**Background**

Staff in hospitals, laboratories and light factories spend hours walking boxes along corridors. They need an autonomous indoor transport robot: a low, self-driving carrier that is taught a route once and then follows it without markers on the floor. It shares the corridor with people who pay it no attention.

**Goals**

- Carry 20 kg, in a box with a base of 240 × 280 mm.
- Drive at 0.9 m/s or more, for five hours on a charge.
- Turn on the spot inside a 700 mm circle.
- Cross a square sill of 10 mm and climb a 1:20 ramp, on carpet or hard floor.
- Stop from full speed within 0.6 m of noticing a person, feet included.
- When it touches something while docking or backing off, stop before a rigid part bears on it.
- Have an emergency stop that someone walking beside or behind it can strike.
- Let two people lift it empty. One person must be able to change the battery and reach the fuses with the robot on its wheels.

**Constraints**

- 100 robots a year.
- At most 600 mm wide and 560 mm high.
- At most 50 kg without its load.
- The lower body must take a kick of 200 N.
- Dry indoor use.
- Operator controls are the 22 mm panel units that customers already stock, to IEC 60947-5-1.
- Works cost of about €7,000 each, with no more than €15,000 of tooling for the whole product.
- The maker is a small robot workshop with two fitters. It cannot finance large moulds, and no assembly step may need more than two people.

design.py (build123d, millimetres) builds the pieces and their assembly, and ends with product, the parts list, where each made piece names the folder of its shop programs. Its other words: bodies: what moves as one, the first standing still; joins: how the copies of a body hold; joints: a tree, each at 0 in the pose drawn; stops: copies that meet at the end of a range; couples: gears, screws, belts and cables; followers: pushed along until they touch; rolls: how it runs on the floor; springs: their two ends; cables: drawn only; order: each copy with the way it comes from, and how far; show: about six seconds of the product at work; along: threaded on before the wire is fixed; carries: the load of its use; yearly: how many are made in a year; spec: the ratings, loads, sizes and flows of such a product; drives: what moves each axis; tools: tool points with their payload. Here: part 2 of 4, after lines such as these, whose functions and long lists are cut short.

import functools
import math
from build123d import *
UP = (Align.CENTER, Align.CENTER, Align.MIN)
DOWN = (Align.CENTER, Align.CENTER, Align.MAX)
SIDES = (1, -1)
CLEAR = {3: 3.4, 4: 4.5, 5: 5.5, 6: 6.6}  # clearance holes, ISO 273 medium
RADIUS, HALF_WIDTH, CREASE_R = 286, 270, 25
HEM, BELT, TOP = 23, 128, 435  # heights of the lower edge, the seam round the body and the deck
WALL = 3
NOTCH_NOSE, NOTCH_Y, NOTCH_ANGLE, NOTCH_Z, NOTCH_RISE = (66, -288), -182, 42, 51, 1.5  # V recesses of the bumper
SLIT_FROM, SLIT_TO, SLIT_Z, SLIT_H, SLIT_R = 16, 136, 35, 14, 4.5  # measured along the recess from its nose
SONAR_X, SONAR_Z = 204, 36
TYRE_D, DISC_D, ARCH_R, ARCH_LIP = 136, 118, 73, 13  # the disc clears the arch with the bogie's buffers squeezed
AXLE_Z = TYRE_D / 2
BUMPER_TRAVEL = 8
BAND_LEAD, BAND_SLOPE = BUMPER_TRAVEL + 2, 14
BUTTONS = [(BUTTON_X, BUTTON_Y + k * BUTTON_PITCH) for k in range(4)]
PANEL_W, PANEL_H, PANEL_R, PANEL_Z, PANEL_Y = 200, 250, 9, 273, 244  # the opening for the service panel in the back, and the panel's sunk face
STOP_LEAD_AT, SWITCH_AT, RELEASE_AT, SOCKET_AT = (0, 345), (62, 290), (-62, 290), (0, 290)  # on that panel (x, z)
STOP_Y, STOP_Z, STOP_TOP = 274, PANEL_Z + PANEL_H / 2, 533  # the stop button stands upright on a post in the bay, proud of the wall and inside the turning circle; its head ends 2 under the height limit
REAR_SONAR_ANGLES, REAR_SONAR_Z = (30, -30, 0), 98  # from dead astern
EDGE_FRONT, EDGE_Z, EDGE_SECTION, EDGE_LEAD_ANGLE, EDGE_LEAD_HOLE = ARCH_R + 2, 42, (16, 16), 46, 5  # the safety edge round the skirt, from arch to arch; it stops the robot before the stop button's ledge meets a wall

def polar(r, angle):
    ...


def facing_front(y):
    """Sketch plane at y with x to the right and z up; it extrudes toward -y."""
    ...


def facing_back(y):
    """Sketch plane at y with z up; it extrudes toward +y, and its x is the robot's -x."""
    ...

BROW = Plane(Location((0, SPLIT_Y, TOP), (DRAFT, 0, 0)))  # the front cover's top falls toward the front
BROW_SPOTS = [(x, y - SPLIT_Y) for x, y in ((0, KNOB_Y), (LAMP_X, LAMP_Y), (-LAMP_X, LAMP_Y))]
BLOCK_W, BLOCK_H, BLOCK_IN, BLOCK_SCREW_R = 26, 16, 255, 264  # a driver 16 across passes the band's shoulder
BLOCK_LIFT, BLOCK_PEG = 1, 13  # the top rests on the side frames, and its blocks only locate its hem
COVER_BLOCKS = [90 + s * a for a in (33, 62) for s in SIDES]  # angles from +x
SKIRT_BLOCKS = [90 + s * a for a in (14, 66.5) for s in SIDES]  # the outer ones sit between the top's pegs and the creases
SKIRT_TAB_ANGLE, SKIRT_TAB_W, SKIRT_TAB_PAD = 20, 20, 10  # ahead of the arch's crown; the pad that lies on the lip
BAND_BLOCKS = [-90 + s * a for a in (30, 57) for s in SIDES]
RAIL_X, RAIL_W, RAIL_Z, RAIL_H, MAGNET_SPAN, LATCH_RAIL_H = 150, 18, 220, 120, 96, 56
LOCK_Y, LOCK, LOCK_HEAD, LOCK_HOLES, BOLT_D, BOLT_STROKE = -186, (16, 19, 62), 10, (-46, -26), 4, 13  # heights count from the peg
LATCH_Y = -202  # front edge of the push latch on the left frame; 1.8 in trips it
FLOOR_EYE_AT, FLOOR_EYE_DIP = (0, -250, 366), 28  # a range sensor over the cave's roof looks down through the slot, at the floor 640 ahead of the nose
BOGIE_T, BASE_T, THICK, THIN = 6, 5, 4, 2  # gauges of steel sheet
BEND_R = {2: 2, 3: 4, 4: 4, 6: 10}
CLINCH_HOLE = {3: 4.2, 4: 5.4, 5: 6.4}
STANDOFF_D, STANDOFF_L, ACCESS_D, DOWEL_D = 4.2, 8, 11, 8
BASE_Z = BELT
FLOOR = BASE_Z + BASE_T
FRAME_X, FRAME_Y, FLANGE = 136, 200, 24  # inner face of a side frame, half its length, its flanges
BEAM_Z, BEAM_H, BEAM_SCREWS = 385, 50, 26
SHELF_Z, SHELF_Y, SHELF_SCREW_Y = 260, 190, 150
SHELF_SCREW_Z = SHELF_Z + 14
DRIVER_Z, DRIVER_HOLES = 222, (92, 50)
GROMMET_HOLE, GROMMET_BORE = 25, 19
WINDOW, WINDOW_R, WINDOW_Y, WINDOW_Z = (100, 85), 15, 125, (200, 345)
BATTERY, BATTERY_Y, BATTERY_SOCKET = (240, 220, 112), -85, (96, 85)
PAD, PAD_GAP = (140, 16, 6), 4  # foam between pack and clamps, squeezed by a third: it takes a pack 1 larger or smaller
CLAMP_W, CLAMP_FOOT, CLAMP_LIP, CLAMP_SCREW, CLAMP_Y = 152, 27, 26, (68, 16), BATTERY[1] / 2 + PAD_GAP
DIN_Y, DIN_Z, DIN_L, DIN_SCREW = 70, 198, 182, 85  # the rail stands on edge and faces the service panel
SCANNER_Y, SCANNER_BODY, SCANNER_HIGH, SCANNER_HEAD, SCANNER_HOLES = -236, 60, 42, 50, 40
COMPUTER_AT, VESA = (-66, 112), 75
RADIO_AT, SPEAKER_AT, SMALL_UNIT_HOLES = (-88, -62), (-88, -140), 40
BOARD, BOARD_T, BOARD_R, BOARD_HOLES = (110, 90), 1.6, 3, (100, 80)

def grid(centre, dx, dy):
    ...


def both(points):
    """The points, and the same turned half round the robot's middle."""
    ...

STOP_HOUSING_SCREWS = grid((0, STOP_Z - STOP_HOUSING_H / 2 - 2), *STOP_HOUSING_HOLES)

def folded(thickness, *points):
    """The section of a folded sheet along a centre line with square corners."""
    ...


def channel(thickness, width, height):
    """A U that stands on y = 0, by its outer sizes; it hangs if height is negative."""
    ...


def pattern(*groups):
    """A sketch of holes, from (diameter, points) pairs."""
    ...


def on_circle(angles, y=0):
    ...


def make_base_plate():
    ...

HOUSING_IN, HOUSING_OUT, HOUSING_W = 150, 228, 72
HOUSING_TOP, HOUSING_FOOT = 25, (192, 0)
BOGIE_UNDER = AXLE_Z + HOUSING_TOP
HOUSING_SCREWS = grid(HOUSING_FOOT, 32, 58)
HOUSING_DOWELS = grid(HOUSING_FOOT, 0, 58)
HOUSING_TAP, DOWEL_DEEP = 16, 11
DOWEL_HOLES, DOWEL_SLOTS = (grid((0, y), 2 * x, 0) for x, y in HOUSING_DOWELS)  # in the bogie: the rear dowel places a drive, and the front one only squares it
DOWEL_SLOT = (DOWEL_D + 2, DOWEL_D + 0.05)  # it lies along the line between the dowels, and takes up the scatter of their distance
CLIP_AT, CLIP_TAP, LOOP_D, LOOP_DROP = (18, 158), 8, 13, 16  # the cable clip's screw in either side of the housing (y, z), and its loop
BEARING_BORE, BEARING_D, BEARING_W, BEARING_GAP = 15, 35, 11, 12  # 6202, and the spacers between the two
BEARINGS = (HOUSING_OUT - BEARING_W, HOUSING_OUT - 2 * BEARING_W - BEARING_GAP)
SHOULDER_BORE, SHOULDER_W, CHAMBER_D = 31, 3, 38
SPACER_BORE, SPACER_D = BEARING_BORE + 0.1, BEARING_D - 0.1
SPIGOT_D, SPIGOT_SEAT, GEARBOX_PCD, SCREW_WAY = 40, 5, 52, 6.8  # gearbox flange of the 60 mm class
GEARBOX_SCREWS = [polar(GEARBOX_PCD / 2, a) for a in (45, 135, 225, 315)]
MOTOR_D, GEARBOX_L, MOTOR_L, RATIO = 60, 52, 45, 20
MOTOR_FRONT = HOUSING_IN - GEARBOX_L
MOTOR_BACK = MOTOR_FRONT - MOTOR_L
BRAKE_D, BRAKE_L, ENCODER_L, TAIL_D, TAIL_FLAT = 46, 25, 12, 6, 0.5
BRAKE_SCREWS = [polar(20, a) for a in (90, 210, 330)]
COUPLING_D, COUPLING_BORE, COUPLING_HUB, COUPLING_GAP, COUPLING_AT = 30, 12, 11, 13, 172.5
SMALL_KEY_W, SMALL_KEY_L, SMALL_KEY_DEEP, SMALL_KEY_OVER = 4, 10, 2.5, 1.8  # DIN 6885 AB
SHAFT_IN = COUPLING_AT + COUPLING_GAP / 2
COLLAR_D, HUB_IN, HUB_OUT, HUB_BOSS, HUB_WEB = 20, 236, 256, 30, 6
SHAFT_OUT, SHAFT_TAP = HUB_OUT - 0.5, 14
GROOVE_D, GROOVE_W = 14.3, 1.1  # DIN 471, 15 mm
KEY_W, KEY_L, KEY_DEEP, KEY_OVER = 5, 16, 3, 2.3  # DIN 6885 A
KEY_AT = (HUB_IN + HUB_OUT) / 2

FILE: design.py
TYRE_IN, TYRE_W, TREAD, RIM = 232, 30, 10, 5
RIM_D = TYRE_D - 2 * TREAD
WEB_HOLE, WEB_PCD = 12, 68
WEB_HOLES = [polar(WEB_PCD / 2, 60 * k) for k in range(6)]
DISC_OUT, DISC_WALL, BARB = HALF_WIDTH + 1, 2.5, 0.6
LEAD_IN = 0.5


def revolved(*points):
    """A turned piece from its half section, as (radius, z) points."""
    with BuildPart() as part:
        with BuildSketch(Plane.XZ):
            with BuildLine():
                Polyline(*points, close=True)
            make_face()
        revolve(axis=Axis.Z)
    return part.part


def ring(outer, bore, z0, z1, edge=0):
    with BuildPart() as part:
        with BuildSketch(Plane.XY.offset(z0)):
            Circle(outer / 2)
            if bore:
                Circle(bore / 2, mode=Mode.SUBTRACT)
        extrude(amount=z1 - z0)
        if edge:
            chamfer(part.edges().filter_by(GeomType.CIRCLE), edge)
    return part.part


def housing_section():
    with BuildSketch() as section:
        Circle(HOUSING_W / 2)
        split(bisect_by=Plane.XZ)
        Rectangle(HOUSING_W, HOUSING_TOP, align=(Align.CENTER, Align.MIN))
        fillet(section.vertices().group_by(Axis.Y)[-1], 2)
    return section.sketch


def make_drive_housing():
    seat, shoulder, c = BEARINGS[1], BEARINGS[1] - SHOULDER_W, LEAD_IN
    with BuildPart() as housing:
        with BuildSketch(Plane.XY.offset(HOUSING_IN)):
            add(housing_section())
            add(pattern((SCREW_WAY, GEARBOX_SCREWS)), mode=Mode.SUBTRACT)
        extrude(amount=HOUSING_OUT - HOUSING_IN)
        add(revolved((0, HOUSING_IN), (SPIGOT_D / 2 + c, HOUSING_IN), (SPIGOT_D / 2, HOUSING_IN + c), (SPIGOT_D / 2, HOUSING_IN + SPIGOT_SEAT), (CHAMBER_D / 2, HOUSING_IN + SPIGOT_SEAT),
                     (CHAMBER_D / 2, shoulder), (SHOULDER_BORE / 2, shoulder), (SHOULDER_BORE / 2, seat), (BEARING_D / 2, seat),
                     (BEARING_D / 2, HOUSING_OUT - c), (BEARING_D / 2 + c, HOUSING_OUT), (0, HOUSING_OUT)), mode=Mode.SUBTRACT)
        for d, points, deep in ((6, HOUSING_SCREWS, HOUSING_TAP), (5, HOUSING_SCREWS, HOUSING_TAP + 3), (DOWEL_D, HOUSING_DOWELS, DOWEL_DEEP), (DOWEL_D - 0.2, HOUSING_DOWELS, DOWEL_DEEP + 1)):
            with BuildSketch(Plane.ZX.offset(HOUSING_TOP)):
                add(pattern((d, points)))
            extrude(amount=-deep, mode=Mode.SUBTRACT)
        with Locations([Location((s * HOUSING_W / 2, *CLIP_AT), (0, s * 90, 0)) for s in SIDES]):
            Hole(2, CLIP_TAP)
            Hole(1.65, CLIP_TAP + 2)
    return housing.part


def make_bearing_cap():
    with BuildPart() as cap:
        with BuildSketch():
            Circle(HOUSING_W / 2 - 2)
            add(pattern((COLLAR_D + 3, [(0, 0)]), (CLEAR[5], GEARBOX_SCREWS)), mode=Mode.SUBTRACT)
        extrude(amount=THICK)
    return cap.part


def shaft_section():
    """The wheel shaft's outside as (radius, z) points: the coupling's end, the bearing seat with its groove, the collar and the wheel seat."""
    end, seat, wheel, c = COUPLING_BORE / 2 - 0.01, BEARING_BORE / 2 + 0.005, BEARING_BORE / 2 - 0.01, LEAD_IN
    start, groove = SHAFT_IN + COUPLING_HUB, BEARINGS[1]
    return [(end - c, SHAFT_IN), (end, SHAFT_IN + c), (end, start), (seat - c, start), (seat, start + c),
            (seat, groove - GROOVE_W), (GROOVE_D / 2, groove - GROOVE_W), (GROOVE_D / 2, groove), (seat, groove), (seat, HOUSING_OUT),
            (COLLAR_D / 2, HOUSING_OUT), (COLLAR_D / 2, HUB_IN), (wheel, HUB_IN), (wheel, SHAFT_OUT - c), (wheel - c, SHAFT_OUT)]


def make_coupling_key():
    """In place on the wheel shaft: square at the shaft's end, round at its other."""
    with BuildPart() as key:
        with BuildSketch(Plane.ZX.offset(COUPLING_BORE / 2 - SMALL_KEY_DEEP)):
            with Locations((SHAFT_IN, 0)):
                SlotOverall(2 * SMALL_KEY_L, SMALL_KEY_W)
        extrude(amount=SMALL_KEY_W)
        split(bisect_by=Plane.XY.offset(SHAFT_IN))
    return key.part


def make_wheel_shaft():
    floor = SHAFT_OUT - SHAFT_TAP
    with BuildPart() as shaft:
        add(revolved((0, SHAFT_IN), *shaft_section(), (3, SHAFT_OUT), (3, floor), (2.5, floor), (2.5, floor - 3), (0, floor - 4.5)))
        with BuildSketch(Plane.ZX.offset(BEARING_BORE / 2 - KEY_DEEP)):
            with Locations((KEY_AT, 0)):
                SlotOverall(KEY_L, KEY_W)
        extrude(amount=KEY_W, mode=Mode.SUBTRACT)
        add(make_coupling_key(), mode=Mode.SUBTRACT)
    return shaft.part


def make_inner_spacer():
    return ring(COLLAR_D, SPACER_BORE, 0, BEARING_GAP)


def make_outer_spacer():
    return ring(SPACER_D, SHOULDER_BORE, 0, BEARING_GAP)


def hub_section():
    """Half the hub, as (radius, z) points."""
    bore, rim, inner, out, c = BEARING_BORE / 2, RIM_D / 2, RIM_D / 2 - RIM, TYRE_IN + TYRE_W, LEAD_IN
    return [(bore + c, HUB_IN), (HUB_BOSS / 2, HUB_IN), (HUB_BOSS / 2, HUB_OUT - HUB_WEB), (inner, HUB_OUT - HUB_WEB), (inner, TYRE_IN), (rim, TYRE_IN),
            (rim, out), (inner + c, out), (inner, out - c), (inner, HUB_OUT), (bore, HUB_OUT), (bore, HUB_IN + c)]


def make_wheel_hub():
    with BuildPart() as hub:
        add(revolved(*hub_section()))
        with BuildSketch(Plane.XY.offset(HUB_IN)):
            Rectangle(KEY_W, BEARING_BORE / 2 + KEY_OVER, align=(Align.CENTER, Align.MIN))
            add(pattern((WEB_HOLE, WEB_HOLES)))
        extrude(amount=HUB_OUT - HUB_IN, mode=Mode.SUBTRACT)
    return hub.part


def make_tyre():
    with BuildPart() as tyre:
        add(ring(TYRE_D, RIM_D, TYRE_IN, TYRE_IN + TYRE_W))
        fillet(tyre.edges().filter_by(GeomType.CIRCLE).group_by(SortBy.RADIUS)[-1], 3)
    return tyre.part


def make_wheel_disc():
    """A ring centres it in the rim, and three arms snap through the hub's web; their ramps let go at a pull."""
    edge, under, hook, arm = TYRE_IN + TYRE_W + 1, DISC_OUT - DISC_WALL, HUB_OUT - HUB_WEB - 0.1, WEB_HOLE / 2 - 0.1
    with BuildPart() as catch:
        add(revolved((arm - 1.6, under), (arm, under), (arm, hook), (arm + 0.1 + BARB, hook - 0.4), (arm + 0.1 + BARB, hook - 1), (arm - 0.6, hook - 3.5), (arm - 1.6, hook - 3.5)))
        Box(WEB_HOLE, 6, 2 * DISC_OUT, align=(Align.MIN, Align.CENTER, Align.MIN), mode=Mode.INTERSECT)
    with BuildPart() as disc:
        add(ring(DISC_D, 0, edge, DISC_OUT))
        fillet(disc.edges().group_by(Axis.Z)[-1], 4)
        add(ring(DISC_D - 2 * DISC_WALL, 0, edge, under), mode=Mode.SUBTRACT)
        add(ring(RIM_D - 2 * RIM - 0.6, RIM_D - 2 * RIM - 5, HUB_OUT, under))
        with PolarLocations(WEB_PCD / 2, 3):
            add(catch.part)
    return disc.part


def d_section(d, flat):
    """A round section with a flat at the top."""
    with BuildSketch() as section:
        Circle(d / 2)
        with Locations((0, d / 2 - flat)):
            Rectangle(d, d, align=(Align.CENTER, Align.MIN), mode=Mode.SUBTRACT)
    return section.sketch


def make_gearbox_case():
    with BuildPart() as case:
        add(ring(MOTOR_D, 0, MOTOR_FRONT, HOUSING_IN, 0.8))
        add(ring(SPIGOT_D - 0.02, 0, HOUSING_IN - 1, HOUSING_IN + 3, LEAD_IN))
        add(ring(44, 0, MOTOR_FRONT, HOUSING_IN - 12), mode=Mode.SUBTRACT)
        Hole(COUPLING_BORE / 2 + 0.05, 2 * HOUSING_OUT)
        with BuildSketch(Plane.XY.offset(HOUSING_IN)):
            add(pattern((5, GEARBOX_SCREWS)))
        extrude(amount=-11, mode=Mode.SUBTRACT)
    return case.part


def make_gearbox_output():
    """The output shaft with its key and its planet carrier."""
    tip = COUPLING_AT - COUPLING_GAP / 2
    with BuildPart() as output:
        add(ring(43.6, 11, MOTOR_FRONT + 4, HOUSING_IN - 20))
        add(ring(43.6, 0, HOUSING_IN - 20, HOUSING_IN - 12.2))
        add(ring(COUPLING_BORE - 0.02, 0, HOUSING_IN - 14, tip, LEAD_IN))
        add(Pos(0, 0, 2 * COUPLING_AT) * Rot(0, 0, -90) * Rot(0, 180, 0) * make_coupling_key())
    return output.part


def make_motor_stator():
    with BuildPart() as stator:
        add(ring(MOTOR_D, TAIL_D + 0.1, MOTOR_BACK, MOTOR_FRONT, 0.8))
        add(ring(33, 0, MOTOR_BACK + 7, MOTOR_FRONT - 5), mode=Mode.SUBTRACT)
        add(ring(10.1, 0, MOTOR_FRONT - 5, MOTOR_FRONT), mode=Mode.SUBTRACT)
        with BuildSketch(Plane.XY.offset(MOTOR_BACK)):
            add(pattern((3, BRAKE_SCREWS)))
        extrude(amount=10, mode=Mode.SUBTRACT)
        with Locations((MOTOR_D / 2, 0, MOTOR_BACK + 16)):
            Box(16, 16, 22)  # socket for phases and Hall sensors
    return stator.part


def make_motor_rotor():
    """The magnet rotor, with the sun pinion in front and a tail for brake and encoder."""
    with BuildPart() as rotor:
        add(ring(32, 0, MOTOR_BACK + 7.2, MOTOR_FRONT - 5.2))
        add(ring(10, 0, MOTOR_FRONT - 6, HOUSING_IN - 21))
        add(ring(TAIL_D, 0, MOTOR_BACK + 2 - BRAKE_L - ENCODER_L, MOTOR_BACK + 8))
        with Locations((0, TAIL_D / 2, MOTOR_BACK)):
            Box(TAIL_D, 2 * TAIL_FLAT, BRAKE_L + ENCODER_L, align=DOWN, mode=Mode.SUBTRACT)
    return rotor.part


def make_brake_body():
    with BuildPart() as body:
        add(ring(BRAKE_D, 11.5, MOTOR_BACK - BRAKE_L, MOTOR_BACK - 6.6, LEAD_IN))
        add(ring(BRAKE_D - 1, 11.5, MOTOR_BACK - 6.6, MOTOR_BACK - 4.2))  # armature plate
        with BuildSketch(Plane.XY.offset(MOTOR_BACK)):
            add(pattern((5, BRAKE_SCREWS)))
        extrude(amount=-5)
        with BuildSketch(Plane.XY.offset(MOTOR_BACK)):
            add(pattern((3.2, BRAKE_SCREWS)))
        extrude(amount=-BRAKE_L, mode=Mode.SUBTRACT)
    return body.part


def tail_disc(d, z0, z1, hub):
    with BuildPart() as disc:
        add(ring(d, 0, z0, z1))
        add(ring(10.5, 0, z1 - hub, z1))
        with BuildSketch(Plane.XY.offset(z1)):
            add(d_section(TAIL_D, TAIL_FLAT))
        extrude(amount=-hub, mode=Mode.SUBTRACT)
    return disc.part


def make_brake_disc():
    return tail_disc(33, MOTOR_BACK - 4.1, MOTOR_BACK - 0.1, 8)


def make_encoder_case():
    front = MOTOR_BACK - BRAKE_L
    with BuildPart() as case:
        add(ring(BRAKE_D, 0, front - ENCODER_L, front, LEAD_IN))
        with Locations((BRAKE_D / 2, 0, front - ENCODER_L / 2)):
            Box(14, 16, 9)  # socket
        add(ring(29, 0, front - ENCODER_L + 1.5, front - 1.5), mode=Mode.SUBTRACT)
        add(ring(TAIL_D + 1, 0, front - 2, front), mode=Mode.SUBTRACT)
        with BuildSketch(Plane.XY.offset(front)):
            add(pattern((3.2, BRAKE_SCREWS)))
        extrude(amount=-ENCODER_L, mode=Mode.SUBTRACT)
    return case.part


def make_encoder_wheel():
    front = MOTOR_BACK - BRAKE_L - 2
    return tail_disc(28, front - 1, front, 7.5)


def jaws(*angles):
    with BuildSketch() as section:
        for a in angles:
            Polygon((0, 0), polar(COUPLING_D, a - 25), polar(COUPLING_D, a + 25), align=None)
        Circle(COUPLING_D / 2, mode=Mode.INTERSECT)
        Circle(8, mode=Mode.SUBTRACT)
    return section.sketch


def make_coupling_hub():
    """The middle of the coupling is at z = 0, and the set screw bears on the key at the top."""
    with BuildPart() as hub:
        add(ring(COUPLING_D, COUPLING_BORE, COUPLING_GAP / 2, COUPLING_GAP / 2 + COUPLING_HUB))
        with BuildSketch(Plane.XY.offset(COUPLING_GAP / 2)):
            add(jaws(90, 270))
        extrude(amount=1 - COUPLING_GAP)
        Box(SMALL_KEY_W + 0.02, COUPLING_BORE / 2 + SMALL_KEY_OVER, 3 * COUPLING_GAP, align=(Align.CENTER, Align.MIN, Align.MIN), mode=Mode.SUBTRACT)
        with Locations(Location((0, 0, (COUPLING_GAP + COUPLING_HUB) / 2), (-90, 0, 0))):
            Cylinder(2.5, COUPLING_D, align=UP, mode=Mode.SUBTRACT)
    return hub.part


def make_coupling_spider():
    with BuildPart() as spider:
        with BuildSketch():
            Circle(COUPLING_D / 2 - 0.2)
            Circle(4, mode=Mode.SUBTRACT)
            add(jaws(0, 90, 180, 270), mode=Mode.SUBTRACT)
        extrude(amount=COUPLING_GAP / 2, both=True)
    return spider.part


def make_bearing_inner():
    return ring(21.4, BEARING_BORE, 0, BEARING_W)


def make_bearing_outer():
    with BuildPart() as outer:
        add(ring(BEARING_D, 29.5, 0, BEARING_W))
        add(ring(29.5, 21.6, 0.3, BEARING_W - 0.3))  # seals
    return outer.part


def make_circlip():
    with BuildPart() as clip:
        with BuildSketch():
            Circle(9.3)
            with Locations(grid((0, 9), 5.6, 0)):
                Circle(2)
            add(pattern((GROOVE_D, [(0, 0)]), (1.7, grid((0, 9), 5.6, 0))), mode=Mode.SUBTRACT)
            Rectangle(1.2, 12, align=(Align.CENTER, Align.MIN), mode=Mode.SUBTRACT)
        extrude(amount=-1)
    return clip.part


def make_key():
    with BuildPart() as key:
        with BuildSketch(Plane.ZX.offset(BEARING_BORE / 2 - KEY_DEEP)):
            with Locations((KEY_AT, 0)):
                SlotOverall(KEY_L, KEY_W)
        extrude(amount=KEY_W)
    return key.part


# Running gear. The body stands on three castors near its rim, 400 apart: one in front, and two behind on a beam that rolls.
# Both drives trail on one bogie, which two springs press down: the tyres carry 245 N, and more the harder they push.
# Loaded and from rest, a square sill of 10 asks a grip of 0.6 and 180 N of the drives' 318 N peak; one of 13 asks 0.73 and 215 N.
CASTOR_D, CASTOR_W, CASTOR_H, CASTOR_PLATE, CASTOR_HOLES, CASTOR_T, TRAIL = 75, 22, 95, 60, 46, 2.5, 25
ROCKER_Y, ROCKER_X, ROCK = 190, 70, 3
FRONT_CASTOR_Y = -210
CASTORS = [(ROCKER_X, ROCKER_Y), (-ROCKER_X, ROCKER_Y), (0, FRONT_CASTOR_Y)]
STOOL_W, STOOL_HOLES = 124, (108, 44)
STOOL_SCREWS = grid(CASTORS[2], *STOOL_HOLES)
PIVOT_Z, CHANNEL_W, CHANNEL_TOP = 112, 76, 9  # the flanges stand CHANNEL_TOP over the pivot
PIN_D, PIN_HEAD, BUSH_D, BUSH_RIM, CLIP_D, CLIP_T = 8, 13, 10, 1, 6, 0.7  # DIN 6799, size 6
SHIM_T, SHIM_RIM, END_PLAY = 1, 3, 0.2  # DIN 988. Folded widths stray by 0.5, so each gap at a pivot is filled with 0 to 2 mm of shims at assembly
CHEEK_GAP = BUSH_RIM + END_PLAY + SHIM_T
CLEVIS_L, CLEVIS_W, CLEVIS_HOLES = 32, CHANNEL_W + 2 * (CHEEK_GAP + THICK), (44, 16)
CLEVIS_SCREWS = grid((0, ROCKER_Y), *CLEVIS_HOLES[::-1])
BUFFERS, BUFFER_D, BUFFER_H, BOGIE_BUFFER_H = grid((0, ROCKER_Y), 134, 0), 20, 25, 20
BOGIE_Y, BOGIE_Z, BOGIE_W, BOGIE_TOP = -120, 38, 200, BOGIE_UNDER + BOGIE_T  # its pivot, its width over the lugs, its upper face
WHEELS_UP, WHEELS_DOWN = 4, 4.5  # its swing: the tyres rise 8 and drop 9.5; a castor on a sill of 13 asks 7, the foot of a 1:12 ramp 8.3
BOGIE_BACK, BOGIE_PAD, BOGIE_RELIEF, LUG_W, LUG_END = -18, 220, 8, 44, 14
BOGIE_EDGE = 0.3  # its cut edges are broken
AXLE_D, AXLE_TAP, BOGIE_BUSH_D, BOGIE_BUSH_L, BOGIE_BUSH_FLANGE = 10, 12, 12, 6, 18
AXLE_L = BOGIE_W + 2 * CHEEK_GAP
HANGER_FOOT, HANGER_SCREW = 44, (70, 26)
HANGER_SCREWS = grid((0, BOGIE_Y), 2 * HANGER_SCREW[0], HANGER_SCREW[1])
BOGIE_SPRINGS = grid((0, BOGIE_Y / 2), 2 * HOUSING_FOOT[0], 0)
BOGIE_SPRING = dict(wire=3, outer=26, active_coils=4, free_length=39, fitted_length=BASE_Z - BOGIE_TOP)  # 170 N each, at half the tyres' lever
SEAT_D, SEAT_H, SEAT_STUB, SEAT_HOLE = 19, 6, 10, 10.3


def buffer_reach(angle, high):
    """How far from the bogie's pivot a buffer of that height stands whose edge stops it at that angle."""
    turn = math.radians(angle)
    return round(((BASE_Z - high - BOGIE_Z) * math.cos(turn) - (BOGIE_TOP - BOGIE_Z)) / math.sin(turn) - BUFFER_D / 2)


BOGIE_BUFFERS = grid((0, BOGIE_Y + buffer_reach(WHEELS_UP, BOGIE_BUFFER_H)), 2 * BOGIE_PAD - BUFFER_D - 4, 0)
DROOP_BUFFERS = grid((0, BOGIE_Y - buffer_reach(WHEELS_DOWN, BUFFER_H)), 136, 0)


def make_bogie():
    """In place: a pad over each drive housing, two lugs ahead of them, and two horns beyond the lugs that stop its drop."""
    root, pad, inner = BOGIE_W / 2 - BOGIE_T - BEND_R[BOGIE_T] - 2, HOUSING_W / 2 + 1, HOUSING_IN + 2
    notch, horn = BOGIE_Y + LUG_W / 2 + BOGIE_RELIEF, DROOP_BUFFERS[0][1] - 18
    half = [(inner, BOGIE_BACK), (inner, pad), (BOGIE_PAD, pad), (BOGIE_PAD, notch + 16), (inner, notch), (root, notch), (root, horn), (root - 36, horn), (root - 54, BOGIE_Y - LUG_W / 2)]
    with BuildPart() as bogie:
        with BuildSketch(Plane.XZ.offset(-BOGIE_Y)):
            with Locations((0, BOGIE_TOP)):
                add(channel(BOGIE_T, BOGIE_W, BOGIE_Z - LUG_END - BOGIE_TOP))
        extrude(amount=LUG_W / 2, both=True)
        fillet(bogie.edges().filter_by(Axis.X).group_by(Axis.Z)[0], LUG_END)
        with BuildSketch(Plane.XY.offset(BOGIE_UNDER)) as plate:
            Polygon(*half[::-1], *((-x, y) for x, y in half), align=None)
            fillet(plate.vertices(), BOGIE_RELIEF / 2)
        extrude(amount=BOGIE_T)
        with BuildSketch(Plane.XY.offset(BOGIE_UNDER)):
            add(pattern((CLEAR[6], both(HOUSING_SCREWS)), (DOWEL_D, DOWEL_HOLES), (ACCESS_D, HANGER_SCREWS), (SEAT_HOLE, BOGIE_SPRINGS)))
            with Locations(DOWEL_SLOTS):
                SlotOverall(*DOWEL_SLOT, rotation=90)
        extrude(amount=BOGIE_T, mode=Mode.SUBTRACT)
        with Locations(Location((0, BOGIE_Y, BOGIE_Z), (0, 90, 0))):
            Cylinder(BOGIE_BUSH_D / 2, BOGIE_W, mode=Mode.SUBTRACT)
    return bogie.part


def coil(spring):
    return ring(spring["outer"], spring["outer"] - 2 * spring["wire"], 0, spring["fitted_length"])


def make_bogie_spring():
    return coil(BOGIE_SPRING)


def make_spring_seat():
    """A spigot for a spring's end, whose stub is bonded into the plate under z = 0."""
    stub, low = SEAT_STUB / 2, LEAD_IN - THICK
    return revolved((0, low), (stub - LEAD_IN, low), (stub, low + LEAD_IN), (stub, 0), (SEAT_D / 2, 0), (SEAT_D / 2, SEAT_H / 2), (SEAT_D / 2 - 2, SEAT_H), (0, SEAT_H))


def make_castor_stool():
    """A top hat that stands on the front castor's plate."""
    half, high = THICK / 2, BASE_Z - CASTOR_H
    side = [(STOOL_W / 2, high - half), (CHANNEL_W / 2 - half, high - half), (CHANNEL_W / 2 - half, half)]
    with BuildPart() as stool:
        with BuildSketch(Plane.XZ):
            add(folded(THICK, *side, *((-x, z) for x, z in side[::-1])))
        extrude(amount=CASTOR_PLATE / 2, both=True)
        with BuildSketch():
            add(pattern((CLEAR[6], grid((0, 0), CASTOR_HOLES, CASTOR_HOLES)), (CLEAR[5], grid((0, 0), *STOOL_HOLES))))
        extrude(amount=high, mode=Mode.SUBTRACT)
    return stool.part


def shim(bore):
    return ring(bore + 2 * SHIM_RIM, bore, 0, SHIM_T)


def make_bogie_hanger():
    """Cut from the bogie's plate. The pivot is the x axis; the leg's inner face lies on x = 0, and the foot points to -x."""
    half, high = BOGIE_T / 2, BASE_Z - BOGIE_Z
    with BuildPart() as hanger:
        with BuildSketch(Plane.XZ):
            add(folded(BOGIE_T, (-HANGER_FOOT, high - half), (half, high - half), (half, -LUG_END)))
        extrude(amount=LUG_W / 2, both=True)
        fillet(hanger.edges().filter_by(Axis.X).group_by(Axis.Z)[0], LUG_END)
        Cylinder(CLEAR[5] / 2, 4 * BOGIE_T, rotation=(0, 90, 0), mode=Mode.SUBTRACT)
        with Locations(grid((HANGER_SCREW[0] - AXLE_L / 2, 0), 0, HANGER_SCREW[1])):
            Hole(CLEAR[5] / 2)
    return hanger.part


def ground_shaft(d, length, thread, deep):
    """A bought shaft along z, tapped at both ends."""
    r, core = d / 2 - 0.015, 0.41 * thread
    half = [(0, deep + 3.5), (core, deep + 2.5), (core, deep), (thread / 2, deep), (thread / 2, 0), (r - LEAD_IN, 0), (r, LEAD_IN)]
    return revolved(*half, *((x, length - z) for x, z in half[::-1]))


def flanged_bush(bore, d, flange, length):
    return revolved((bore / 2, BUSH_RIM), (flange / 2, BUSH_RIM), (flange / 2, 0), (d / 2, 0), (d / 2, -length), (bore / 2, -length))


def make_clevis():
    """Its pin lies on the x axis."""
    with BuildPart() as clevis:
        with BuildSketch(Plane.XZ):
            with Locations((0, BASE_Z - PIVOT_Z)):
                add(channel(THICK, CLEVIS_W, PIVOT_Z - BASE_Z - 11))
        extrude(amount=CLEVIS_L / 2, both=True)
        fillet(clevis.edges().filter_by(Axis.X).group_by(Axis.Z)[0], 6)
        Cylinder(PIN_D / 2, CLEVIS_W, rotation=(0, 90, 0), mode=Mode.SUBTRACT)
        with GridLocations(*CLEVIS_HOLES, 2, 2):
            Hole(CLEAR[5] / 2)
    return clevis.part


def make_castor_beam():
    """A channel along y that pivots about the x axis."""
    low, end = CASTOR_H - PIVOT_Z, ROCKER_X + CASTOR_HOLES / 2 + 10
    with BuildPart() as beam:
        with BuildSketch(Plane.XZ):
            with Locations((0, low)):
                add(channel(THICK, CHANNEL_W, 40))
        extrude(amount=RADIUS, both=True)
        with BuildSketch(Plane.YZ):
            Polygon((-end, low), (end, low), (end, 5), (CLEVIS_L / 2, CHANNEL_TOP), (-CLEVIS_L / 2, CHANNEL_TOP), (-end, 5), align=None)
            Circle(BUSH_D / 2, mode=Mode.SUBTRACT)
        extrude(amount=CHANNEL_W, both=True, mode=Mode.INTERSECT)
        with BuildSketch(Plane.XY.offset(low)):
            add(pattern((CLEAR[6], both(grid((0, ROCKER_X), CASTOR_HOLES, CASTOR_HOLES)))))
        extrude(amount=THICK, mode=Mode.SUBTRACT)
    return beam.part


def pin_section():
    """Half the pivot pin, as (radius, z) points; its head bears on z = 0."""
    r, groove = PIN_D / 2 - 0.025, -CLEVIS_W - SHIM_T - END_PLAY
    end = groove - CLIP_T - 2.5
    return [(0, 3), (PIN_HEAD / 2 - LEAD_IN, 3), (PIN_HEAD / 2, 3 - LEAD_IN), (PIN_HEAD / 2, 0), (r, 0), (r, groove), (CLIP_D / 2, groove),
            (CLIP_D / 2, groove - CLIP_T - 0.05), (r, groove - CLIP_T - 0.05), (r, end + LEAD_IN), (r - LEAD_IN, end), (0, end)]


def make_pivot_pin():
    return revolved(*pin_section())


def make_e_clip():
    with BuildPart() as clip:
        with BuildSketch():
            Circle(6)
            Circle(CLIP_D / 2, mode=Mode.SUBTRACT)
            Polygon((0, -2.6), (7, -3.6), (7, 3.6), (0, 2.6), align=None, mode=Mode.SUBTRACT)
        extrude(amount=CLIP_T)
    return clip.part


def rubber_buffer(high):
    with BuildPart() as buffer:
        Cylinder(BUFFER_D / 2, high, align=DOWN)
        Cylinder(3, BASE_T + 1, align=UP)
    return buffer.part


def make_castor_plate():
    with BuildPart() as plate:
        with BuildSketch():
            RectangleRounded(CASTOR_PLATE, CASTOR_PLATE, 6)
            add(pattern((6.5, grid((0, 0), CASTOR_HOLES, CASTOR_HOLES))), mode=Mode.SUBTRACT)
        extrude(amount=-CASTOR_T)
        add(revolved((0, -CASTOR_T), (16, -CASTOR_T), (20, -6.4), (5, -6.4), (5, -13.2), (7.5, -13.2), (5, -15.5), (0, -15.5)))  # ball race and king pin
    return plate.part


def make_castor_fork():
    crown, axle, wide = -10.5, CASTOR_D / 2 - CASTOR_H, CASTOR_W + 4 + 2 * CASTOR_T
    with BuildPart() as fork:
        with BuildSketch(Plane.XZ):
            with Locations((0, crown - CASTOR_H)):
                RectangleRounded(wide, 2 * CASTOR_H, 2 * CASTOR_T)
                RectangleRounded(wide - 2 * CASTOR_T, 2 * (CASTOR_H - CASTOR_T), CASTOR_T, mode=Mode.SUBTRACT)
        extrude(amount=CASTOR_D, both=True)
        with BuildSketch(Plane.YZ):
            Polygon((-22, crown), (-22, crown - 8), (TRAIL - 7, axle - 7), (TRAIL + 10, axle), (22, crown), align=None)
            with Locations((TRAIL, axle)):
                Circle(10.5)
        extrude(amount=wide, both=True, mode=Mode.INTERSECT)
        add(revolved((0, crown), (22, crown), (20, -6.5), (0, -6.5)))
        add(ring(10.2, 0, crown - 5, 0), mode=Mode.SUBTRACT)
        with Locations(Location((0, TRAIL, axle), (0, 90, 0))):
            Cylinder(4, wide + 3)  # riveted axle
    return fork.part


def make_castor_wheel():
    with BuildPart() as wheel:
        with Locations(Location((0, TRAIL, CASTOR_D / 2 - CASTOR_H), (0, 90, 0))):
            Cylinder(CASTOR_D / 2, CASTOR_W)
            fillet(wheel.edges().filter_by(GeomType.CIRCLE), 4)
            with Locations((0, 0, CASTOR_W / 2), (0, 0, -CASTOR_W / 2)):
                Cylinder(26, 12, mode=Mode.SUBTRACT)
            Cylinder(9, CASTOR_W + 3.6)
            Cylinder(4.1, 2 * CASTOR_W, mode=Mode.SUBTRACT)
    return wheel.part


# Bumper. Each wing has a guide with a rod in two ball bushes, a spring, a switch and a rubber stop, so that a blow at a corner lands over a stop.
CARRIER_Z, CARRIER_R, CARRIER_END, CARRIER_WING = 98, 279, -80, (238, 260)
CARRIER_INSIDE = [(46, -252), (46, -205), (94, -190), (94, -162), (118, -152)]  # its inner edge clears the castor's stool and the bogie
ROD_X, ROD_D, ROD_TAP, ROD_WAY = 184, 10, 10, 12
SLEEVE_D, SLEEVE_L, SLEEVE_BORE, SLEEVE_GAP = 19, 29, 19.04, 10  # LM10UU, 549 N static; a kick of 200 N on the flank asks 160 N of each
SLEEVE_SPACER = (SLEEVE_D - 0.1, ROD_WAY + 2)
SLEEVE_SEAT = 2 * SLEEVE_L + SLEEVE_GAP
GUIDE_IN, GUIDE_OUT, GUIDE_H, GUIDE_BACK = -28, 24, 25, -104  # across, it is measured from the rod
GUIDE_FRONT, ROD_Z = GUIDE_BACK - SLEEVE_SEAT - 3, BASE_Z - GUIDE_H / 2
GUIDE_Y = (GUIDE_FRONT + GUIDE_BACK) / 2
SPRING_X, SPRING_BORE, SPRING_DEEP = -18, 12, 19
STOP_PAD_X, STOP_PAD_D, STOP_PAD_T = 16.5, 10, 3
GUIDE_HOLES, GUIDE_TAP = [(STOP_PAD_X, -165), (STOP_PAD_X, -124), (SPRING_X, -124)], 11
GUIDE_SCREWS = [(s * (ROD_X + x), y) for s in SIDES for x, y in GUIDE_HOLES]
CARRIER_FRONT = GUIDE_FRONT - STOP_PAD_T - BUMPER_TRAVEL
ROD_L = GUIDE_BACK - CARRIER_FRONT
BUMPER_SPRING = dict(wire=0.9, outer=11, active_coils=9, free_length=44, fitted_length=SPRING_DEEP + STOP_PAD_T + BUMPER_TRAVEL)
SWITCH, SWITCH_HOLES, SWITCH_STROKE, SWITCH_TAP = (20, 10, 6.4), 9.5, 1.2, 7
SWITCH_X, SWITCH_Y = ROD_X + GUIDE_OUT + SWITCH[2] / 2, GUIDE_BACK - 1.5 - SWITCH[1] / 2
SWITCH_SCREWS = grid((SWITCH_Y - 2, 0), 0, SWITCH_HOLES)  # in the guide's outer side (y, z)
STEP_HOLES = 37
STEP_SENSORS = [Location((s * x, y, z), (180, 0, s * turn)) for x, y, z, turn in ((50, -264, CARRIER_Z, 0), (248, -106, CARRIER_Z, 90), (170, 196, BASE_Z, 41)) for s in SIDES]  # nose, ahead of each tyre, back
EYE_X, EYE_Y, EYE_FLANGE, EYE_W, EYE_HOLES, EYE_TOP_HOLES = 148, -166, 24, 32, 20, (18, 15)
EYES = [Pos(s * EYE_X, EYE_Y) for s in SIDES]  # each range sensor's flat fan passes whole through the outer end of its slit, and the two cross before the nose
EYE_SCREWS = [p for s in SIDES for p in grid((s * EYE_X, EYE_Y + EYE_TOP_HOLES[1]), EYE_TOP_HOLES[0], 0)]
STEP_SCREWS = [tuple((place * Pos(e * STEP_HOLES / 2, 0)).position)[:2] for place in STEP_SENSORS for e in SIDES]


def make_bumper_carrier():
    """A crescent inside the band. On each wing two flanges carry the rod and stop on the guide."""
    length, middle, relief = ROD_L + 2 * THIN, (GUIDE_BACK + CARRIER_FRONT) / 2, 3 * THIN
    front, back = middle - length / 2 + relief, middle + length / 2 - relief
    inner, outer = ROD_X + GUIDE_IN + 2, ROD_X + GUIDE_OUT + 8
    half = [*CARRIER_INSIDE, (CARRIER_INSIDE[-1][0], back), (CARRIER_WING[0], back), *((x, CARRIER_END) for x in CARRIER_WING), (CARRIER_WING[1], front),
            (inner - relief, front), (inner - relief, -2 * RADIUS)]
    with BuildPart() as carrier:
        for side in SIDES:
            with BuildSketch(Plane.YZ.offset(side * inner)):
                with Locations((middle, 0)):
                    add(channel(THIN, length, BASE_Z - CARRIER_Z - 3))
            extrude(amount=side * (outer - inner))
            with Locations((side * outer, CARRIER_FRONT)):
                Box(18, 4 * relief, 2 * BASE_Z, mode=Mode.SUBTRACT)  # the front flange ends short of the band
        with BuildSketch() as crescent:
            Polygon(*half[::-1], *((-x, y) for x, y in half), align=None)
            fillet(crescent.vertices(), 4)
            with Locations((0, -BAND_LEAD)):
                Circle(CARRIER_R, mode=Mode.INTERSECT)
        extrude(amount=THIN)
        with BuildSketch():
            add(pattern((CLEAR[4], on_circle(BAND_BLOCKS, -BAND_LEAD) + EYE_SCREWS), (CLINCH_HOLE[3], STEP_SCREWS[:8])))
        extrude(amount=THIN, mode=Mode.SUBTRACT)
        with BuildSketch(facing_front(middle)):
            add(pattern((CLEAR[5], grid((0, ROD_Z - CARRIER_Z), 2 * ROD_X, 0))))
        extrude(amount=length, both=True, mode=Mode.SUBTRACT)
    return carrier.part


def guide_outline():
    with BuildSketch() as outline:
        with Locations(((GUIDE_IN + GUIDE_OUT) / 2, GUIDE_Y)):
            RectangleRounded(GUIDE_OUT - GUIDE_IN, GUIDE_BACK - GUIDE_FRONT, 1.5)
    return outline.sketch

def make_bumper_guide():
    """The left one, with its rod on the y axis; the right one is the same turned over. Their screws are tightened with the bumper pushed in, which lines the rods up."""
    front, top, bottom, side = facing_front(GUIDE_FRONT), Plane.XY.offset(GUIDE_H / 2), Plane.XY.offset(-GUIDE_H / 2), Plane.YZ.offset(GUIDE_OUT)
    with BuildPart() as guide:
        with BuildSketch():
            add(guide_outline())
            add(pattern((4.2, GUIDE_HOLES)), mode=Mode.SUBTRACT)
        extrude(amount=GUIDE_H / 2, both=True)
        for plane, d, points, deep in ((top, 5, GUIDE_HOLES, -GUIDE_TAP), (bottom, 5, GUIDE_HOLES, GUIDE_TAP), (side, 2, SWITCH_SCREWS, -SWITCH_TAP), (side, 1.6, SWITCH_SCREWS, -SWITCH_TAP - 2),
                                       (front, SPRING_BORE, [(SPRING_X, 0)], -SPRING_DEEP), (front, SLEEVE_BORE, [(0, 0)], -SLEEVE_SEAT), (front, ROD_WAY, [(0, 0)], GUIDE_FRONT - GUIDE_BACK)):
            with BuildSketch(plane):
                add(pattern((d, points)))
            extrude(amount=deep, mode=Mode.SUBTRACT)
        chamfer([e for e in guide.faces().sort_by(Axis.Y)[0].edges().filter_by(GeomType.CIRCLE) if e.radius > SLEEVE_D / 2], LEAD_IN)
    return guide.part


def make_bush_spacer():
    return ring(*SLEEVE_SPACER, 0, SLEEVE_GAP)


def make_stop_pad():
    return revolved((0, 0), (STOP_PAD_D / 2, 0), (STOP_PAD_D / 2 - 0.8, -STOP_PAD_T), (0, -STOP_PAD_T))


def make_bumper_spring():
    return coil(BUMPER_SPRING)


def make_sensor_bracket():
    half = THIN / 2
    with BuildPart() as bracket:
        with BuildSketch(Plane.YZ):
            add(folded(THIN, (half, HEM + 3), (half, CARRIER_Z - half), (EYE_FLANGE, CARRIER_Z - half)))
        extrude(amount=EYE_W / 2, both=True)
        with BuildSketch(Plane.XY.offset(CARRIER_Z)):
            add(pattern((CLINCH_HOLE[4], grid((0, EYE_TOP_HOLES[1]), EYE_TOP_HOLES[0], 0))))
        extrude(amount=-THIN, mode=Mode.SUBTRACT)
        with BuildSketch(Plane.XZ):
            add(pattern((CLEAR[3], grid((0, SLIT_Z), EYE_HOLES, 0))))
        extrude(amount=-THIN, mode=Mode.SUBTRACT)
    return bracket.part


def make_switch_body():
    with BuildPart() as body:
        Box(*SWITCH, align=UP)
        with Locations((0, -SWITCH[1] / 2, SWITCH[2] / 2)):
            with GridLocations(8, 0, 3, 1):
                Box(0.6, 7, 2.8)  # tags
        with Locations((0, SWITCH[1] / 2, SWITCH[2] / 2)):
            Box(2.2, 6, 3.2, mode=Mode.SUBTRACT)
        with Locations(grid((0, -2), SWITCH_HOLES, 0)):
            Hole(1.15)
    return body.part


def make_switch_plunger():
    with BuildPart() as plunger:
        with Locations((0, GUIDE_BACK - SWITCH_Y, SWITCH[2] / 2)):
            Box(2, 4.5, 3, align=(Align.CENTER, Align.MAX, Align.CENTER))
    return plunger.part


def boxed(size, radius, thread=0, points=(), sockets=()):
    """A unit in a case on z = 0, with tapped holes underneath and sockets given as (centre, size)."""
    with BuildPart() as unit:
        with BuildSketch():
            RectangleRounded(*size[:2], radius)
        extrude(amount=size[2])
        chamfer(unit.edges().group_by(Axis.Z)[-1], min(radius / 2, 2))
        for centre, room in sockets:
            with Locations(centre):
                Box(*room)
        if thread:
            with Locations(points):
                Cylinder(thread / 2, UNIT_TAP, align=UP, mode=Mode.SUBTRACT)
    return unit.part


UNIT_TAP, COMPUTER, RADIO, SPEAKER, DRIVER, RANGE_SENSOR = 8, (116, 112, 48), (70, 60, 24), (56, 56, 24), (104, 72, 28), (40, 20, 24)
COMPUTER_PORTS, SCANNER_PORTS, TERMINAL_PITCH = (-44, -22, 0, 22, 44), (-18, 0, 18), 11
TERMINAL_ROWS = ((22, 8), (0, 24))  # how far a row lies behind a unit's face, and in from its end
DIN_UNITS = {"Fuse holder": (70, (18, 80, 68)), "Charge fuse holder": (51, (18, 80, 68)), "Contactor": (18, (45, 76, 84)), "Safety controller": (-40, (67.5, 99, 100))}  # x on the rail, size


def make_battery():
    with BuildPart() as battery:
        Box(*BATTERY, align=UP)
        fillet(battery.edges(), 4)
        with Locations((BATTERY_SOCKET[0], -BATTERY[1] / 2, BATTERY_SOCKET[1])):
            Box(36, 36, 16)  # keyed 50 A connector
        with Locations((-BATTERY_SOCKET[0], -BATTERY[1] / 2, BATTERY_SOCKET[1])):
            Box(16, 36, 16)  # data socket
        with Locations((0, -BATTERY[1] / 2, 70)):
            Box(80, 36, 22, mode=Mode.SUBTRACT)  # grip
    return battery.part


def make_computer():
    with BuildPart() as computer:
        add(boxed(COMPUTER, 8, 4, grid((0, 0), VESA, VESA), [((x, -COMPUTER[1] / 2, 18), (16, 8, 13)) for x in COMPUTER_PORTS]))
        with Locations((0, 0, COMPUTER[2])):
            with GridLocations(8, 0, 12, 1):
                Box(4, COMPUTER[1], 20, mode=Mode.SUBTRACT)  # fins
    return computer.part


def make_radio():
    with BuildPart() as radio:
        add(boxed(RADIO, 5, 4, grid((0, 0), SMALL_UNIT_HOLES, 0), [((0, RADIO[1] / 2, 12), (16, 8, 13))]))
        with Locations(grid((0, -20), 50, 0)):
            with Locations((0, 0, RADIO[2])):
                Cylinder(4, 60, align=UP)  # aerials
    return radio.part


def make_speaker():
    with BuildPart() as speaker:
        add(boxed(SPEAKER, 6, 4, grid((0, 0), SMALL_UNIT_HOLES, 0), [((SPEAKER[0] / 2, 0, 12), (8, 10, 7))]))
        with Locations((0, 0, SPEAKER[2])):
            Cone(8, 23, 5, align=DOWN, mode=Mode.SUBTRACT)
    return speaker.part


def make_motor_driver():
    """Its heat plate lies on z = 0; the power terminals are at -y, the signal sockets at +y."""
    with BuildPart() as driver:
        add(boxed((DRIVER[0] - 22, *DRIVER[1:]), 3, sockets=[((x, s * DRIVER[1] / 2, 16), (20, 12, 12)) for x in (-25, 0, 25) for s in SIDES]))
        with BuildSketch():
            RectangleRounded(*DRIVER[:2], 3)
            add(pattern((CLEAR[4], grid((0, 0), *DRIVER_HOLES))), mode=Mode.SUBTRACT)
        extrude(amount=3)
    return driver.part


def make_scanner_base():
    return boxed((SCANNER_BODY, SCANNER_BODY, SCANNER_HIGH), 5, 4, grid((0, 0), SCANNER_HOLES, SCANNER_HOLES), [((x, SCANNER_BODY / 2, 22), (14, 10, 12)) for x in SCANNER_PORTS])


def make_scanner_head():
    r, z = SCANNER_HEAD / 2, SCANNER_HIGH
    return revolved((0, z), (r, z), (r, z + 8), (r - 4, z + 10), (r - 2, z + 38), (r, z + 39), (r, z + 45), (0, z + 46))


def make_range_sensor():
    """Its back lies on z = 0, and it looks along z."""
    with BuildPart() as sensor:
        add(boxed(RANGE_SENSOR, 3, 3, grid((0, 0), EYE_HOLES, 0)))
        with Locations((-4, 0, RANGE_SENSOR[2]), (4, 0, RANGE_SENSOR[2])):
            Hole(3, 1.5)
    return sensor.part


def make_step_sensor():
    with BuildPart() as sensor:
        add(boxed((29, 13, 13), 1.5))
        with BuildSketch():
            SlotCenterToCenter(STEP_HOLES, 7.5)
            add(pattern((3.2, grid((0, 0), STEP_HOLES, 0))), mode=Mode.SUBTRACT)
        extrude(amount=3)
        with Locations((-9, 0, 13), (9, 0, 13)):
            Hole(4, 1)
    return sensor.part


def make_din_rail():
    """EN 60715, 35 x 7.5."""
    half = [(13.5, 0), (13.5, 6.5), (17.5, 6.5), (17.5, 7.5), (12.5, 7.5), (12.5, 1)]
    with BuildPart() as rail:
        with BuildSketch(Plane.YZ):
            Polygon(*half, *((-y, z) for y, z in half[::-1]), align=None)
        extrude(amount=DIN_L / 2, both=True)
        with GridLocations(2 * DIN_SCREW, 0, 2, 1):
            Hole(CLEAR[4] / 2)
    return rail.part


def din_unit(name):
    """A case that clips over the rail's lips, with a terminal shoulder at each end; the safety controller has two more rows in its face."""
    wide, long, high = DIN_UNITS[name][1]
    half = [(17.5, 7.5), (17.5, 6.5), (16.8, 6.5), (17.8, 3), (long / 2, 3), (long / 2, high - 22), (long / 2 - 16, high - 22), (long / 2 - 16, high)]
    with BuildPart() as unit:
        with BuildSketch(Plane.YZ):
            Polygon(*half, *((-y, z) for y, z in half[::-1]), align=None)
        extrude(amount=wide / 2, both=True)
        for down, inward in TERMINAL_ROWS[:2 if name == "Safety controller" else 1]:
            with Locations((0, 0, high - down)):
                with GridLocations(TERMINAL_PITCH, long - 2 * inward, int(wide // TERMINAL_PITCH), 2):
                    Hole(3, 4)
    return unit.part


def make_board():
    with BuildPart() as board:
        with BuildSketch():
            RectangleRounded(*BOARD, BOARD_R)
            add(pattern((3.2, grid((0, 0), *BOARD_HOLES))), mode=Mode.SUBTRACT)
        extrude(amount=BOARD_T)
    return board.part


def make_power_board():
    return make_board()


def make_control_board():
    return make_board()


# Panel fittings: the face of the cover is z = 0
STEM, SMALL_STEM, STEM_L, NUT_H, FITTING_L = 22, 16, 14, 4, 34
KNOB_D, KNOB_RIM, KNOB_H = 37, 42, 36
BEZEL_D, BEZEL_H, CAP_D = 29, 1.5, 19
GASKET_T, GASKET_GAP = 2.5, 1.5  # foam under the deck's bezels keeps spills out


def fitting(stem, *head):
    """A threaded stem and its contact block under a head, which is given as (radius, z) points from the cover up."""
    return revolved((0, -FITTING_L), (stem / 2 - 2, -FITTING_L), (stem / 2 - 2, -STEM_L), (stem / 2, -STEM_L), (stem / 2, 0), *head)


def make_receiver():
    with BuildPart() as knob:
        add(fitting(STEM, (KNOB_RIM / 2, 0), (KNOB_RIM / 2, 5), (KNOB_D / 2, 7), (KNOB_D / 2 - 2, KNOB_H), (0, KNOB_H)))
        fillet(knob.edges().group_by(Axis.Z)[-1].filter_by(GeomType.CIRCLE), 3)
    return knob.part


def make_button_body():
    return fitting(STEM, (BEZEL_D / 2, 0), (BEZEL_D / 2, 0.8), (BEZEL_D / 2 - 2, BEZEL_H), (CAP_D / 2 + 0.1, BEZEL_H), (CAP_D / 2 + 0.1, -3), (0, -3))


def make_button_cap():
    return ring(CAP_D, 0, -3, BEZEL_H, 0.4)


def make_lamp():
    return fitting(SMALL_STEM, (11.5, 0), (11.5, 0.8), (8, 1.8), (0, 2.2))


def make_sonar():
    return fitting(SMALL_STEM, (9, 0), (9, 1), (6, 1), (6, -0.5), (0, -0.5))


def make_stop_body():
    return fitting(STEM, (BEZEL_D / 2, 0), (BEZEL_D / 2, 8), (8.1, 8), (8.1, -1), (0, -1))


def make_stop_head():
    with BuildPart() as head:
        add(ring(40, 0, 13, 25))
        fillet(head.edges().group_by(Axis.Z)[-1], 7)
        add(ring(16, 0, 4, 13))
    return head.part


def rotary_switch():
    with BuildPart() as switch:
        add(fitting(STEM, (BEZEL_D / 2, 0), (BEZEL_D / 2, 4), (11, 6), (0, 6)))
        with BuildSketch(Plane.XY.offset(6)):
            SlotOverall(21, 6)
        extrude(amount=10)
    return switch.part


def make_key_switch():
    with BuildPart() as switch:
        add(fitting(STEM, (BEZEL_D / 2, 0), (BEZEL_D / 2, 6), (9.5, 8), (9.5, 9), (0, 9)))
        with Locations((0, 0, 9)):
            Box(2, 9, 18, align=DOWN, mode=Mode.SUBTRACT)
    return switch.part


def make_charge_socket():
    with BuildPart() as socket:
        add(fitting(STEM, (BEZEL_D / 2, 0), (BEZEL_D / 2, 2), (10, 2), (10, 7), (8, 7), (8, -6), (0, -6)))
        with Locations((0, 0, -6)):
            Cylinder(6.5, 11, align=UP)
            with PolarLocations(3.5, 4):
                Cylinder(0.9, 11, align=UP, mode=Mode.SUBTRACT)  # shrouded contacts
    return socket.part


def panel_nut(stem):
    with BuildPart() as nut:
        with BuildSketch():
            RegularPolygon(stem / 2 + 3.5, 6)
            Circle(stem / 2, mode=Mode.SUBTRACT)
        extrude(amount=-NUT_H)
    return nut.part


def grommet(panel):
    r, bore = GROMMET_HOLE / 2, GROMMET_BORE / 2
    return revolved((bore, -2), (r, -2), (r + 1.2, 0), (r, 0), (r, panel), (r + 2.5, panel), (r + 1, panel + 2), (bore, panel + 2))


def make_edge_trim():
    """Lines a side frame's window; the frame's inner face is z = 0."""
    with BuildPart() as trim:
        for grow, low, high in ((4, -1.5, 0), (0, 0, THIN), (4, THIN, THIN + 1.5)):
            with BuildSketch(Plane.XY.offset(low)):
                RectangleRounded(WINDOW[0] + 2 * grow, WINDOW[1] + 2 * grow, WINDOW_R + grow)
                RectangleRounded(WINDOW[0] - 3, WINDOW[1] - 3, WINDOW_R - 1.5, mode=Mode.SUBTRACT)
            extrude(amount=high - low)
    return trim.part


def make_cable_clip():
    """Its tab lies on z = 0 with the screw at the origin, and its loop hangs toward -x."""
    with BuildPart() as clip:
        with BuildSketch(Plane.XZ):
            with Locations((5, 0)):
                Rectangle(LOOP_DROP + 5, 2, align=(Align.MAX, Align.MIN))
            with Locations((-LOOP_DROP, LOOP_D / 2 + 1.5)):
                Circle(LOOP_D / 2 + 1.2)
                Circle(LOOP_D / 2, mode=Mode.SUBTRACT)
        extrude(amount=5, both=True)
        Hole(CLEAR[4] / 2)
    return clip.part


# Standard fasteners
HEADS = {"ISO4762": {2: (3.8, 2), 3: (5.5, 3), 4: (7, 4), 5: (8.5, 5), 6: (10, 6)}, "ISO7380": {3: (5.7, 1.65), 4: (7.6, 2.2), 5: (9.5, 2.75)}}


@functools.cache
def screw(name):
    norm, size = name.split()
    d, length = map(int, size[1:].split("x"))
    (wide, high), tip = HEADS[norm][d], 0.11 * d
    crown = [(wide / 2, 0.9 * high), (0.45 * wide, high)] if norm == "ISO4762" else [(wide / 2, 0.15 * high), (0.45 * wide, 0.4 * high), (0.27 * wide, high)]
    with BuildPart() as part:
        add(revolved((0, -length), (d / 2 - tip, -length), (d / 2, tip - length), (d / 2, 0), (wide / 2, 0), *crown, (0, high)))
        with BuildSketch(Plane.XY.offset(high)):
            RegularPolygon((0.4 if norm == "ISO4762" else 0.3) * d, 6, major_radius=False)
        extrude(amount=-0.55 * high, mode=Mode.SUBTRACT)
    return part.part


def clinch_nut(d):
    (wide, high), shank = {3: (6.3, 1.5), 4: (7.9, 2), 5: (8.7, 2)}[d], CLINCH_HOLE[d] / 2
    return revolved((d / 2, -0.9), (shank, -0.9), (shank, 0), (wide / 2, 0), (wide / 2, high), (d / 2, high))


def make_lock_nut():
    """ISO 7040 M6."""
    with BuildPart() as nut:
        with BuildSketch():
            RegularPolygon(5, 6, major_radius=False)
        extrude(amount=5.2)
        add(revolved((0, 0), (5, 0), (5.8, 0.62), (5.8, 4.58), (5, 5.2), (0, 5.2)), mode=Mode.INTERSECT)
        add(revolved((0, 5.2), (4.7, 5.2), (4, 7), (0, 7)))
        Hole(3)
    return nut.part


# Places

def at(points, z, turn=(0, 0, 0)):
    return [Location((x, y, z), turn) for x, y in points]


def under(points, z):
    return at(points, z, (180, 0, 0))


def axle(side, z=0, turn=0):
    return Location(Plane((side * z, 0, AXLE_Z), (0, side, 0), (side, 0, 0))) * Rot(0, 0, turn)


def on_axles(z=0, points=((0, 0),), turn=(0, 0, 0)):
    return [axle(s) * place for s in SIDES for place in at(points, z, turn)]


def on_motors(z=0, points=((0, 0),), turn=(0, 0, 0)):
    """As on_axles, with the right motor turned so that the sockets of both face the back."""
    return [axle(s, 0, 90 - 90 * s) * place for s in SIDES for place in at(points, z, turn)]


def twice(places):
    """The places, and the same turned half round the robot's middle."""
    return [Rot(0, 0, a) * place for a in (0, 180) for place in places]


def on_plane(plane, points):
    return [plane.location * Pos(x, y) for x, y in points]


def round_about(angles, z, y=0):
    return [Location((0, y, z), (0, 0, a)) * Pos(BLOCK_SCREW_R, 0) for a in angles]


def astern(angle, z):
    """A place on the skirt, so far to the left of dead astern."""
    return Rot(0, 0, -angle) * facing_back(RADIUS).location * Pos(0, z)


def ends(pivot, width):
    """Two places on a pivot's x axis that face outward."""
    return [pivot * Location((s * width / 2, 0, 0), (0, s * 90, 0)) for s in SIDES]


def on_guides(*places):
    return [Location((s * ROD_X, 0, ROD_Z), (0, 90 - 90 * s, 0)) * place for s in SIDES for place in places]


def behind(places, radius=None, wall=WALL):
    """Where the nuts of fittings bear on the inside of a cover, flat or curved."""
    sag = 0 if radius is None else radius - math.sqrt(radius ** 2 - (SMALL_STEM / 2 + 3.5) ** 2)
    return [place * Pos(0, 0, -wall - sag) for place in places]


ROCKER, BOGIE_PIVOT = Location((0, ROCKER_Y, PIVOT_Z), (0, 0, -90)), Pos(0, BOGIE_Y, BOGIE_Z)
LATCH_PLACE = Plane((FRAME_X, LATCH_Y, RAIL_Z), (0, -1, 0), (-1, 0, 0)).location
CLAMPS = [Pos(0, BATTERY_Y, FLOOR + THIN) * place for place in twice([Pos(0, -CLAMP_Y)])]
PADS = [Location((0, 0, PAD[1] / 2 + 5), (-90, 0, 0)), Location((0, CLAMP_LIP - PAD[1] / 2 - 1, BATTERY[2] + PAD_GAP), (180, 0, 0))]
DIN_PLACES = {name: facing_back(DIN_Y).location * Pos(-x, DIN_Z) for name, (x, _) in DIN_UNITS.items()}
COUPLINGS = [axle(s, COUPLING_AT, turn) * Rot(0, flip, 0) for s in SIDES for turn, flip in ((0, 0), (-90, 180))]
BROW_PLACES, DECK_PLACES = on_plane(BROW, BROW_SPOTS), at(BUTTONS, TOP + GASKET_GAP)
BACK_PLACES = [Pos(0, STOP_Y, STOP_TOP), *on_plane(facing_back(PANEL_Y), [(-x, z) for x, z in (SWITCH_AT, RELEASE_AT, SOCKET_AT)])]
LOCKS = [Location((s * RAIL_X, LOCK_Y, RAIL_Z), (0, 0, 90 - 90 * s)) for s in SIDES]
FLOOR_EYE = Location(FLOOR_EYE_AT, (90 + FLOOR_EYE_DIP, 0, 0)) * Pos(0, 0, -RANGE_SENSOR[2])
RANGE_SENSORS = [*(eye * Location((0, 0, SLIT_Z), (90, 0, 0)) for eye in EYES), FLOOR_EYE]
REAR_SONARS, EDGE_LEAD = [astern(a, REAR_SONAR_Z) for a in REAR_SONAR_ANGLES], astern(EDGE_LEAD_ANGLE, EDGE_Z)
SONARS = on_plane(facing_front(NOTCH_Y), grid((0, SONAR_Z), 2 * SONAR_X, 0))
CASTOR_SCREWS = [p for c in CASTORS for p in grid(c, CASTOR_HOLES, CASTOR_HOLES)]
CLIPS = [Plane((s * CLIP_AT[1], HOUSING_W / 2, AXLE_Z + CLIP_AT[0]), (0, 0, 1), (0, 1, 0)).location for s in SIDES]
TRIMS = [Rot(0, 0, 90 - 90 * s) * Plane.YZ.offset(FRAME_X).location * Pos(s * e * WINDOW_Y, z) for s in SIDES for e, z in zip(SIDES, WINDOW_Z)]
SWITCHES = on_guides(Location((GUIDE_OUT, SWITCH_Y, 0), (0, 90, 0)))
DRIVER_SCREWS, BEAM_HOLES = grid((0, DRIVER_Z), *DRIVER_HOLES), grid((0, BEAM_Z), 2 * RAIL_X, BEAM_SCREWS)
SHELF_SCREWS = grid((0, SHELF_SCREW_Z), 2 * SHELF_SCREW_Y, 0)
COVER_PLACES = round_about(COVER_BLOCKS, FLOOR + BLOCK_LIFT)
BLOCK_PLACES = round_about(SKIRT_BLOCKS, BASE_Z) + round_about(BAND_BLOCKS, CARRIER_Z, -BAND_LEAD)
SKIRT_TABS = [Location((s * (HALF_WIDTH - WALL), 0, AXLE_Z), (SKIRT_TAB_ANGLE, 0, 0)) * Plane((0, 0, ARCH_R + ARCH_LIP), (0, 0, 1), (s, 0, 0)).location for s in SIDES]
INSERTS = BLOCK_PLACES + on_plane(facing_front(PANEL_Y), STOP_HOUSING_SCREWS)
# The screws of the drives, the pivots, the handles and the bumper go in with threadlocker.
SCREWS = {"Housing screw": "ISO4762 M6x20", "Gearbox screw": "ISO4762 M5x90", "Brake screw": "ISO4762 M3x45", "Wheel screw": "ISO4762 M6x16",
          "Clevis screw": "ISO4762 M5x10", "Castor screw": "ISO4762 M6x16", "Frame screw": "ISO4762 M5x8", "Beam screw": "ISO4762 M5x8", "Load screw": "ISO4762 M5x10",
          "Clamp screw": "ISO4762 M5x10", "Handle screw": "ISO7380 M5x16", "Cover screw": "ISO4762 M4x10", "Guide screw": "ISO4762 M5x14", "Switch screw": "ISO4762 M2x12",
          "Shelf screw": "ISO7380 M4x8", "Driver screw": "ISO7380 M4x8", "Unit screw": "ISO7380 M4x8", "Bracket screw": "ISO7380 M4x8", "Rod screw": "ISO7380 M5x10",
          "Rail screw": "ISO7380 M4x6", "Board screw": "ISO7380 M3x8", "Sensor screw": "ISO7380 M3x8", "Step screw": "ISO7380 M3x6", "Clip screw": "ISO7380 M4x8",
          "Hanger screw": "ISO4762 M5x12", "Axle screw": "ISO7380 M5x16", "Tray screw": "ISO4762 M5x8", "Panel screw": "ISO7380 M4x8", "Latch screw": "ISO7380 M3x8",
          "Lock screw": "ISO7380 M3x8", "Stool screw": "ISO4762 M5x10", "Sleeve screw": "ISO4762 M5x14"}


def spread(shape, places):
    return [place * shape for place in places]


def screws(name, places):
    return spread(screw(SCREWS[name]), places)


if __name__ == "__main__":
    assembly = Compound(children=[
        Location((0, 0, BASE_Z)) * make_base_plate(),  # Base plate-1
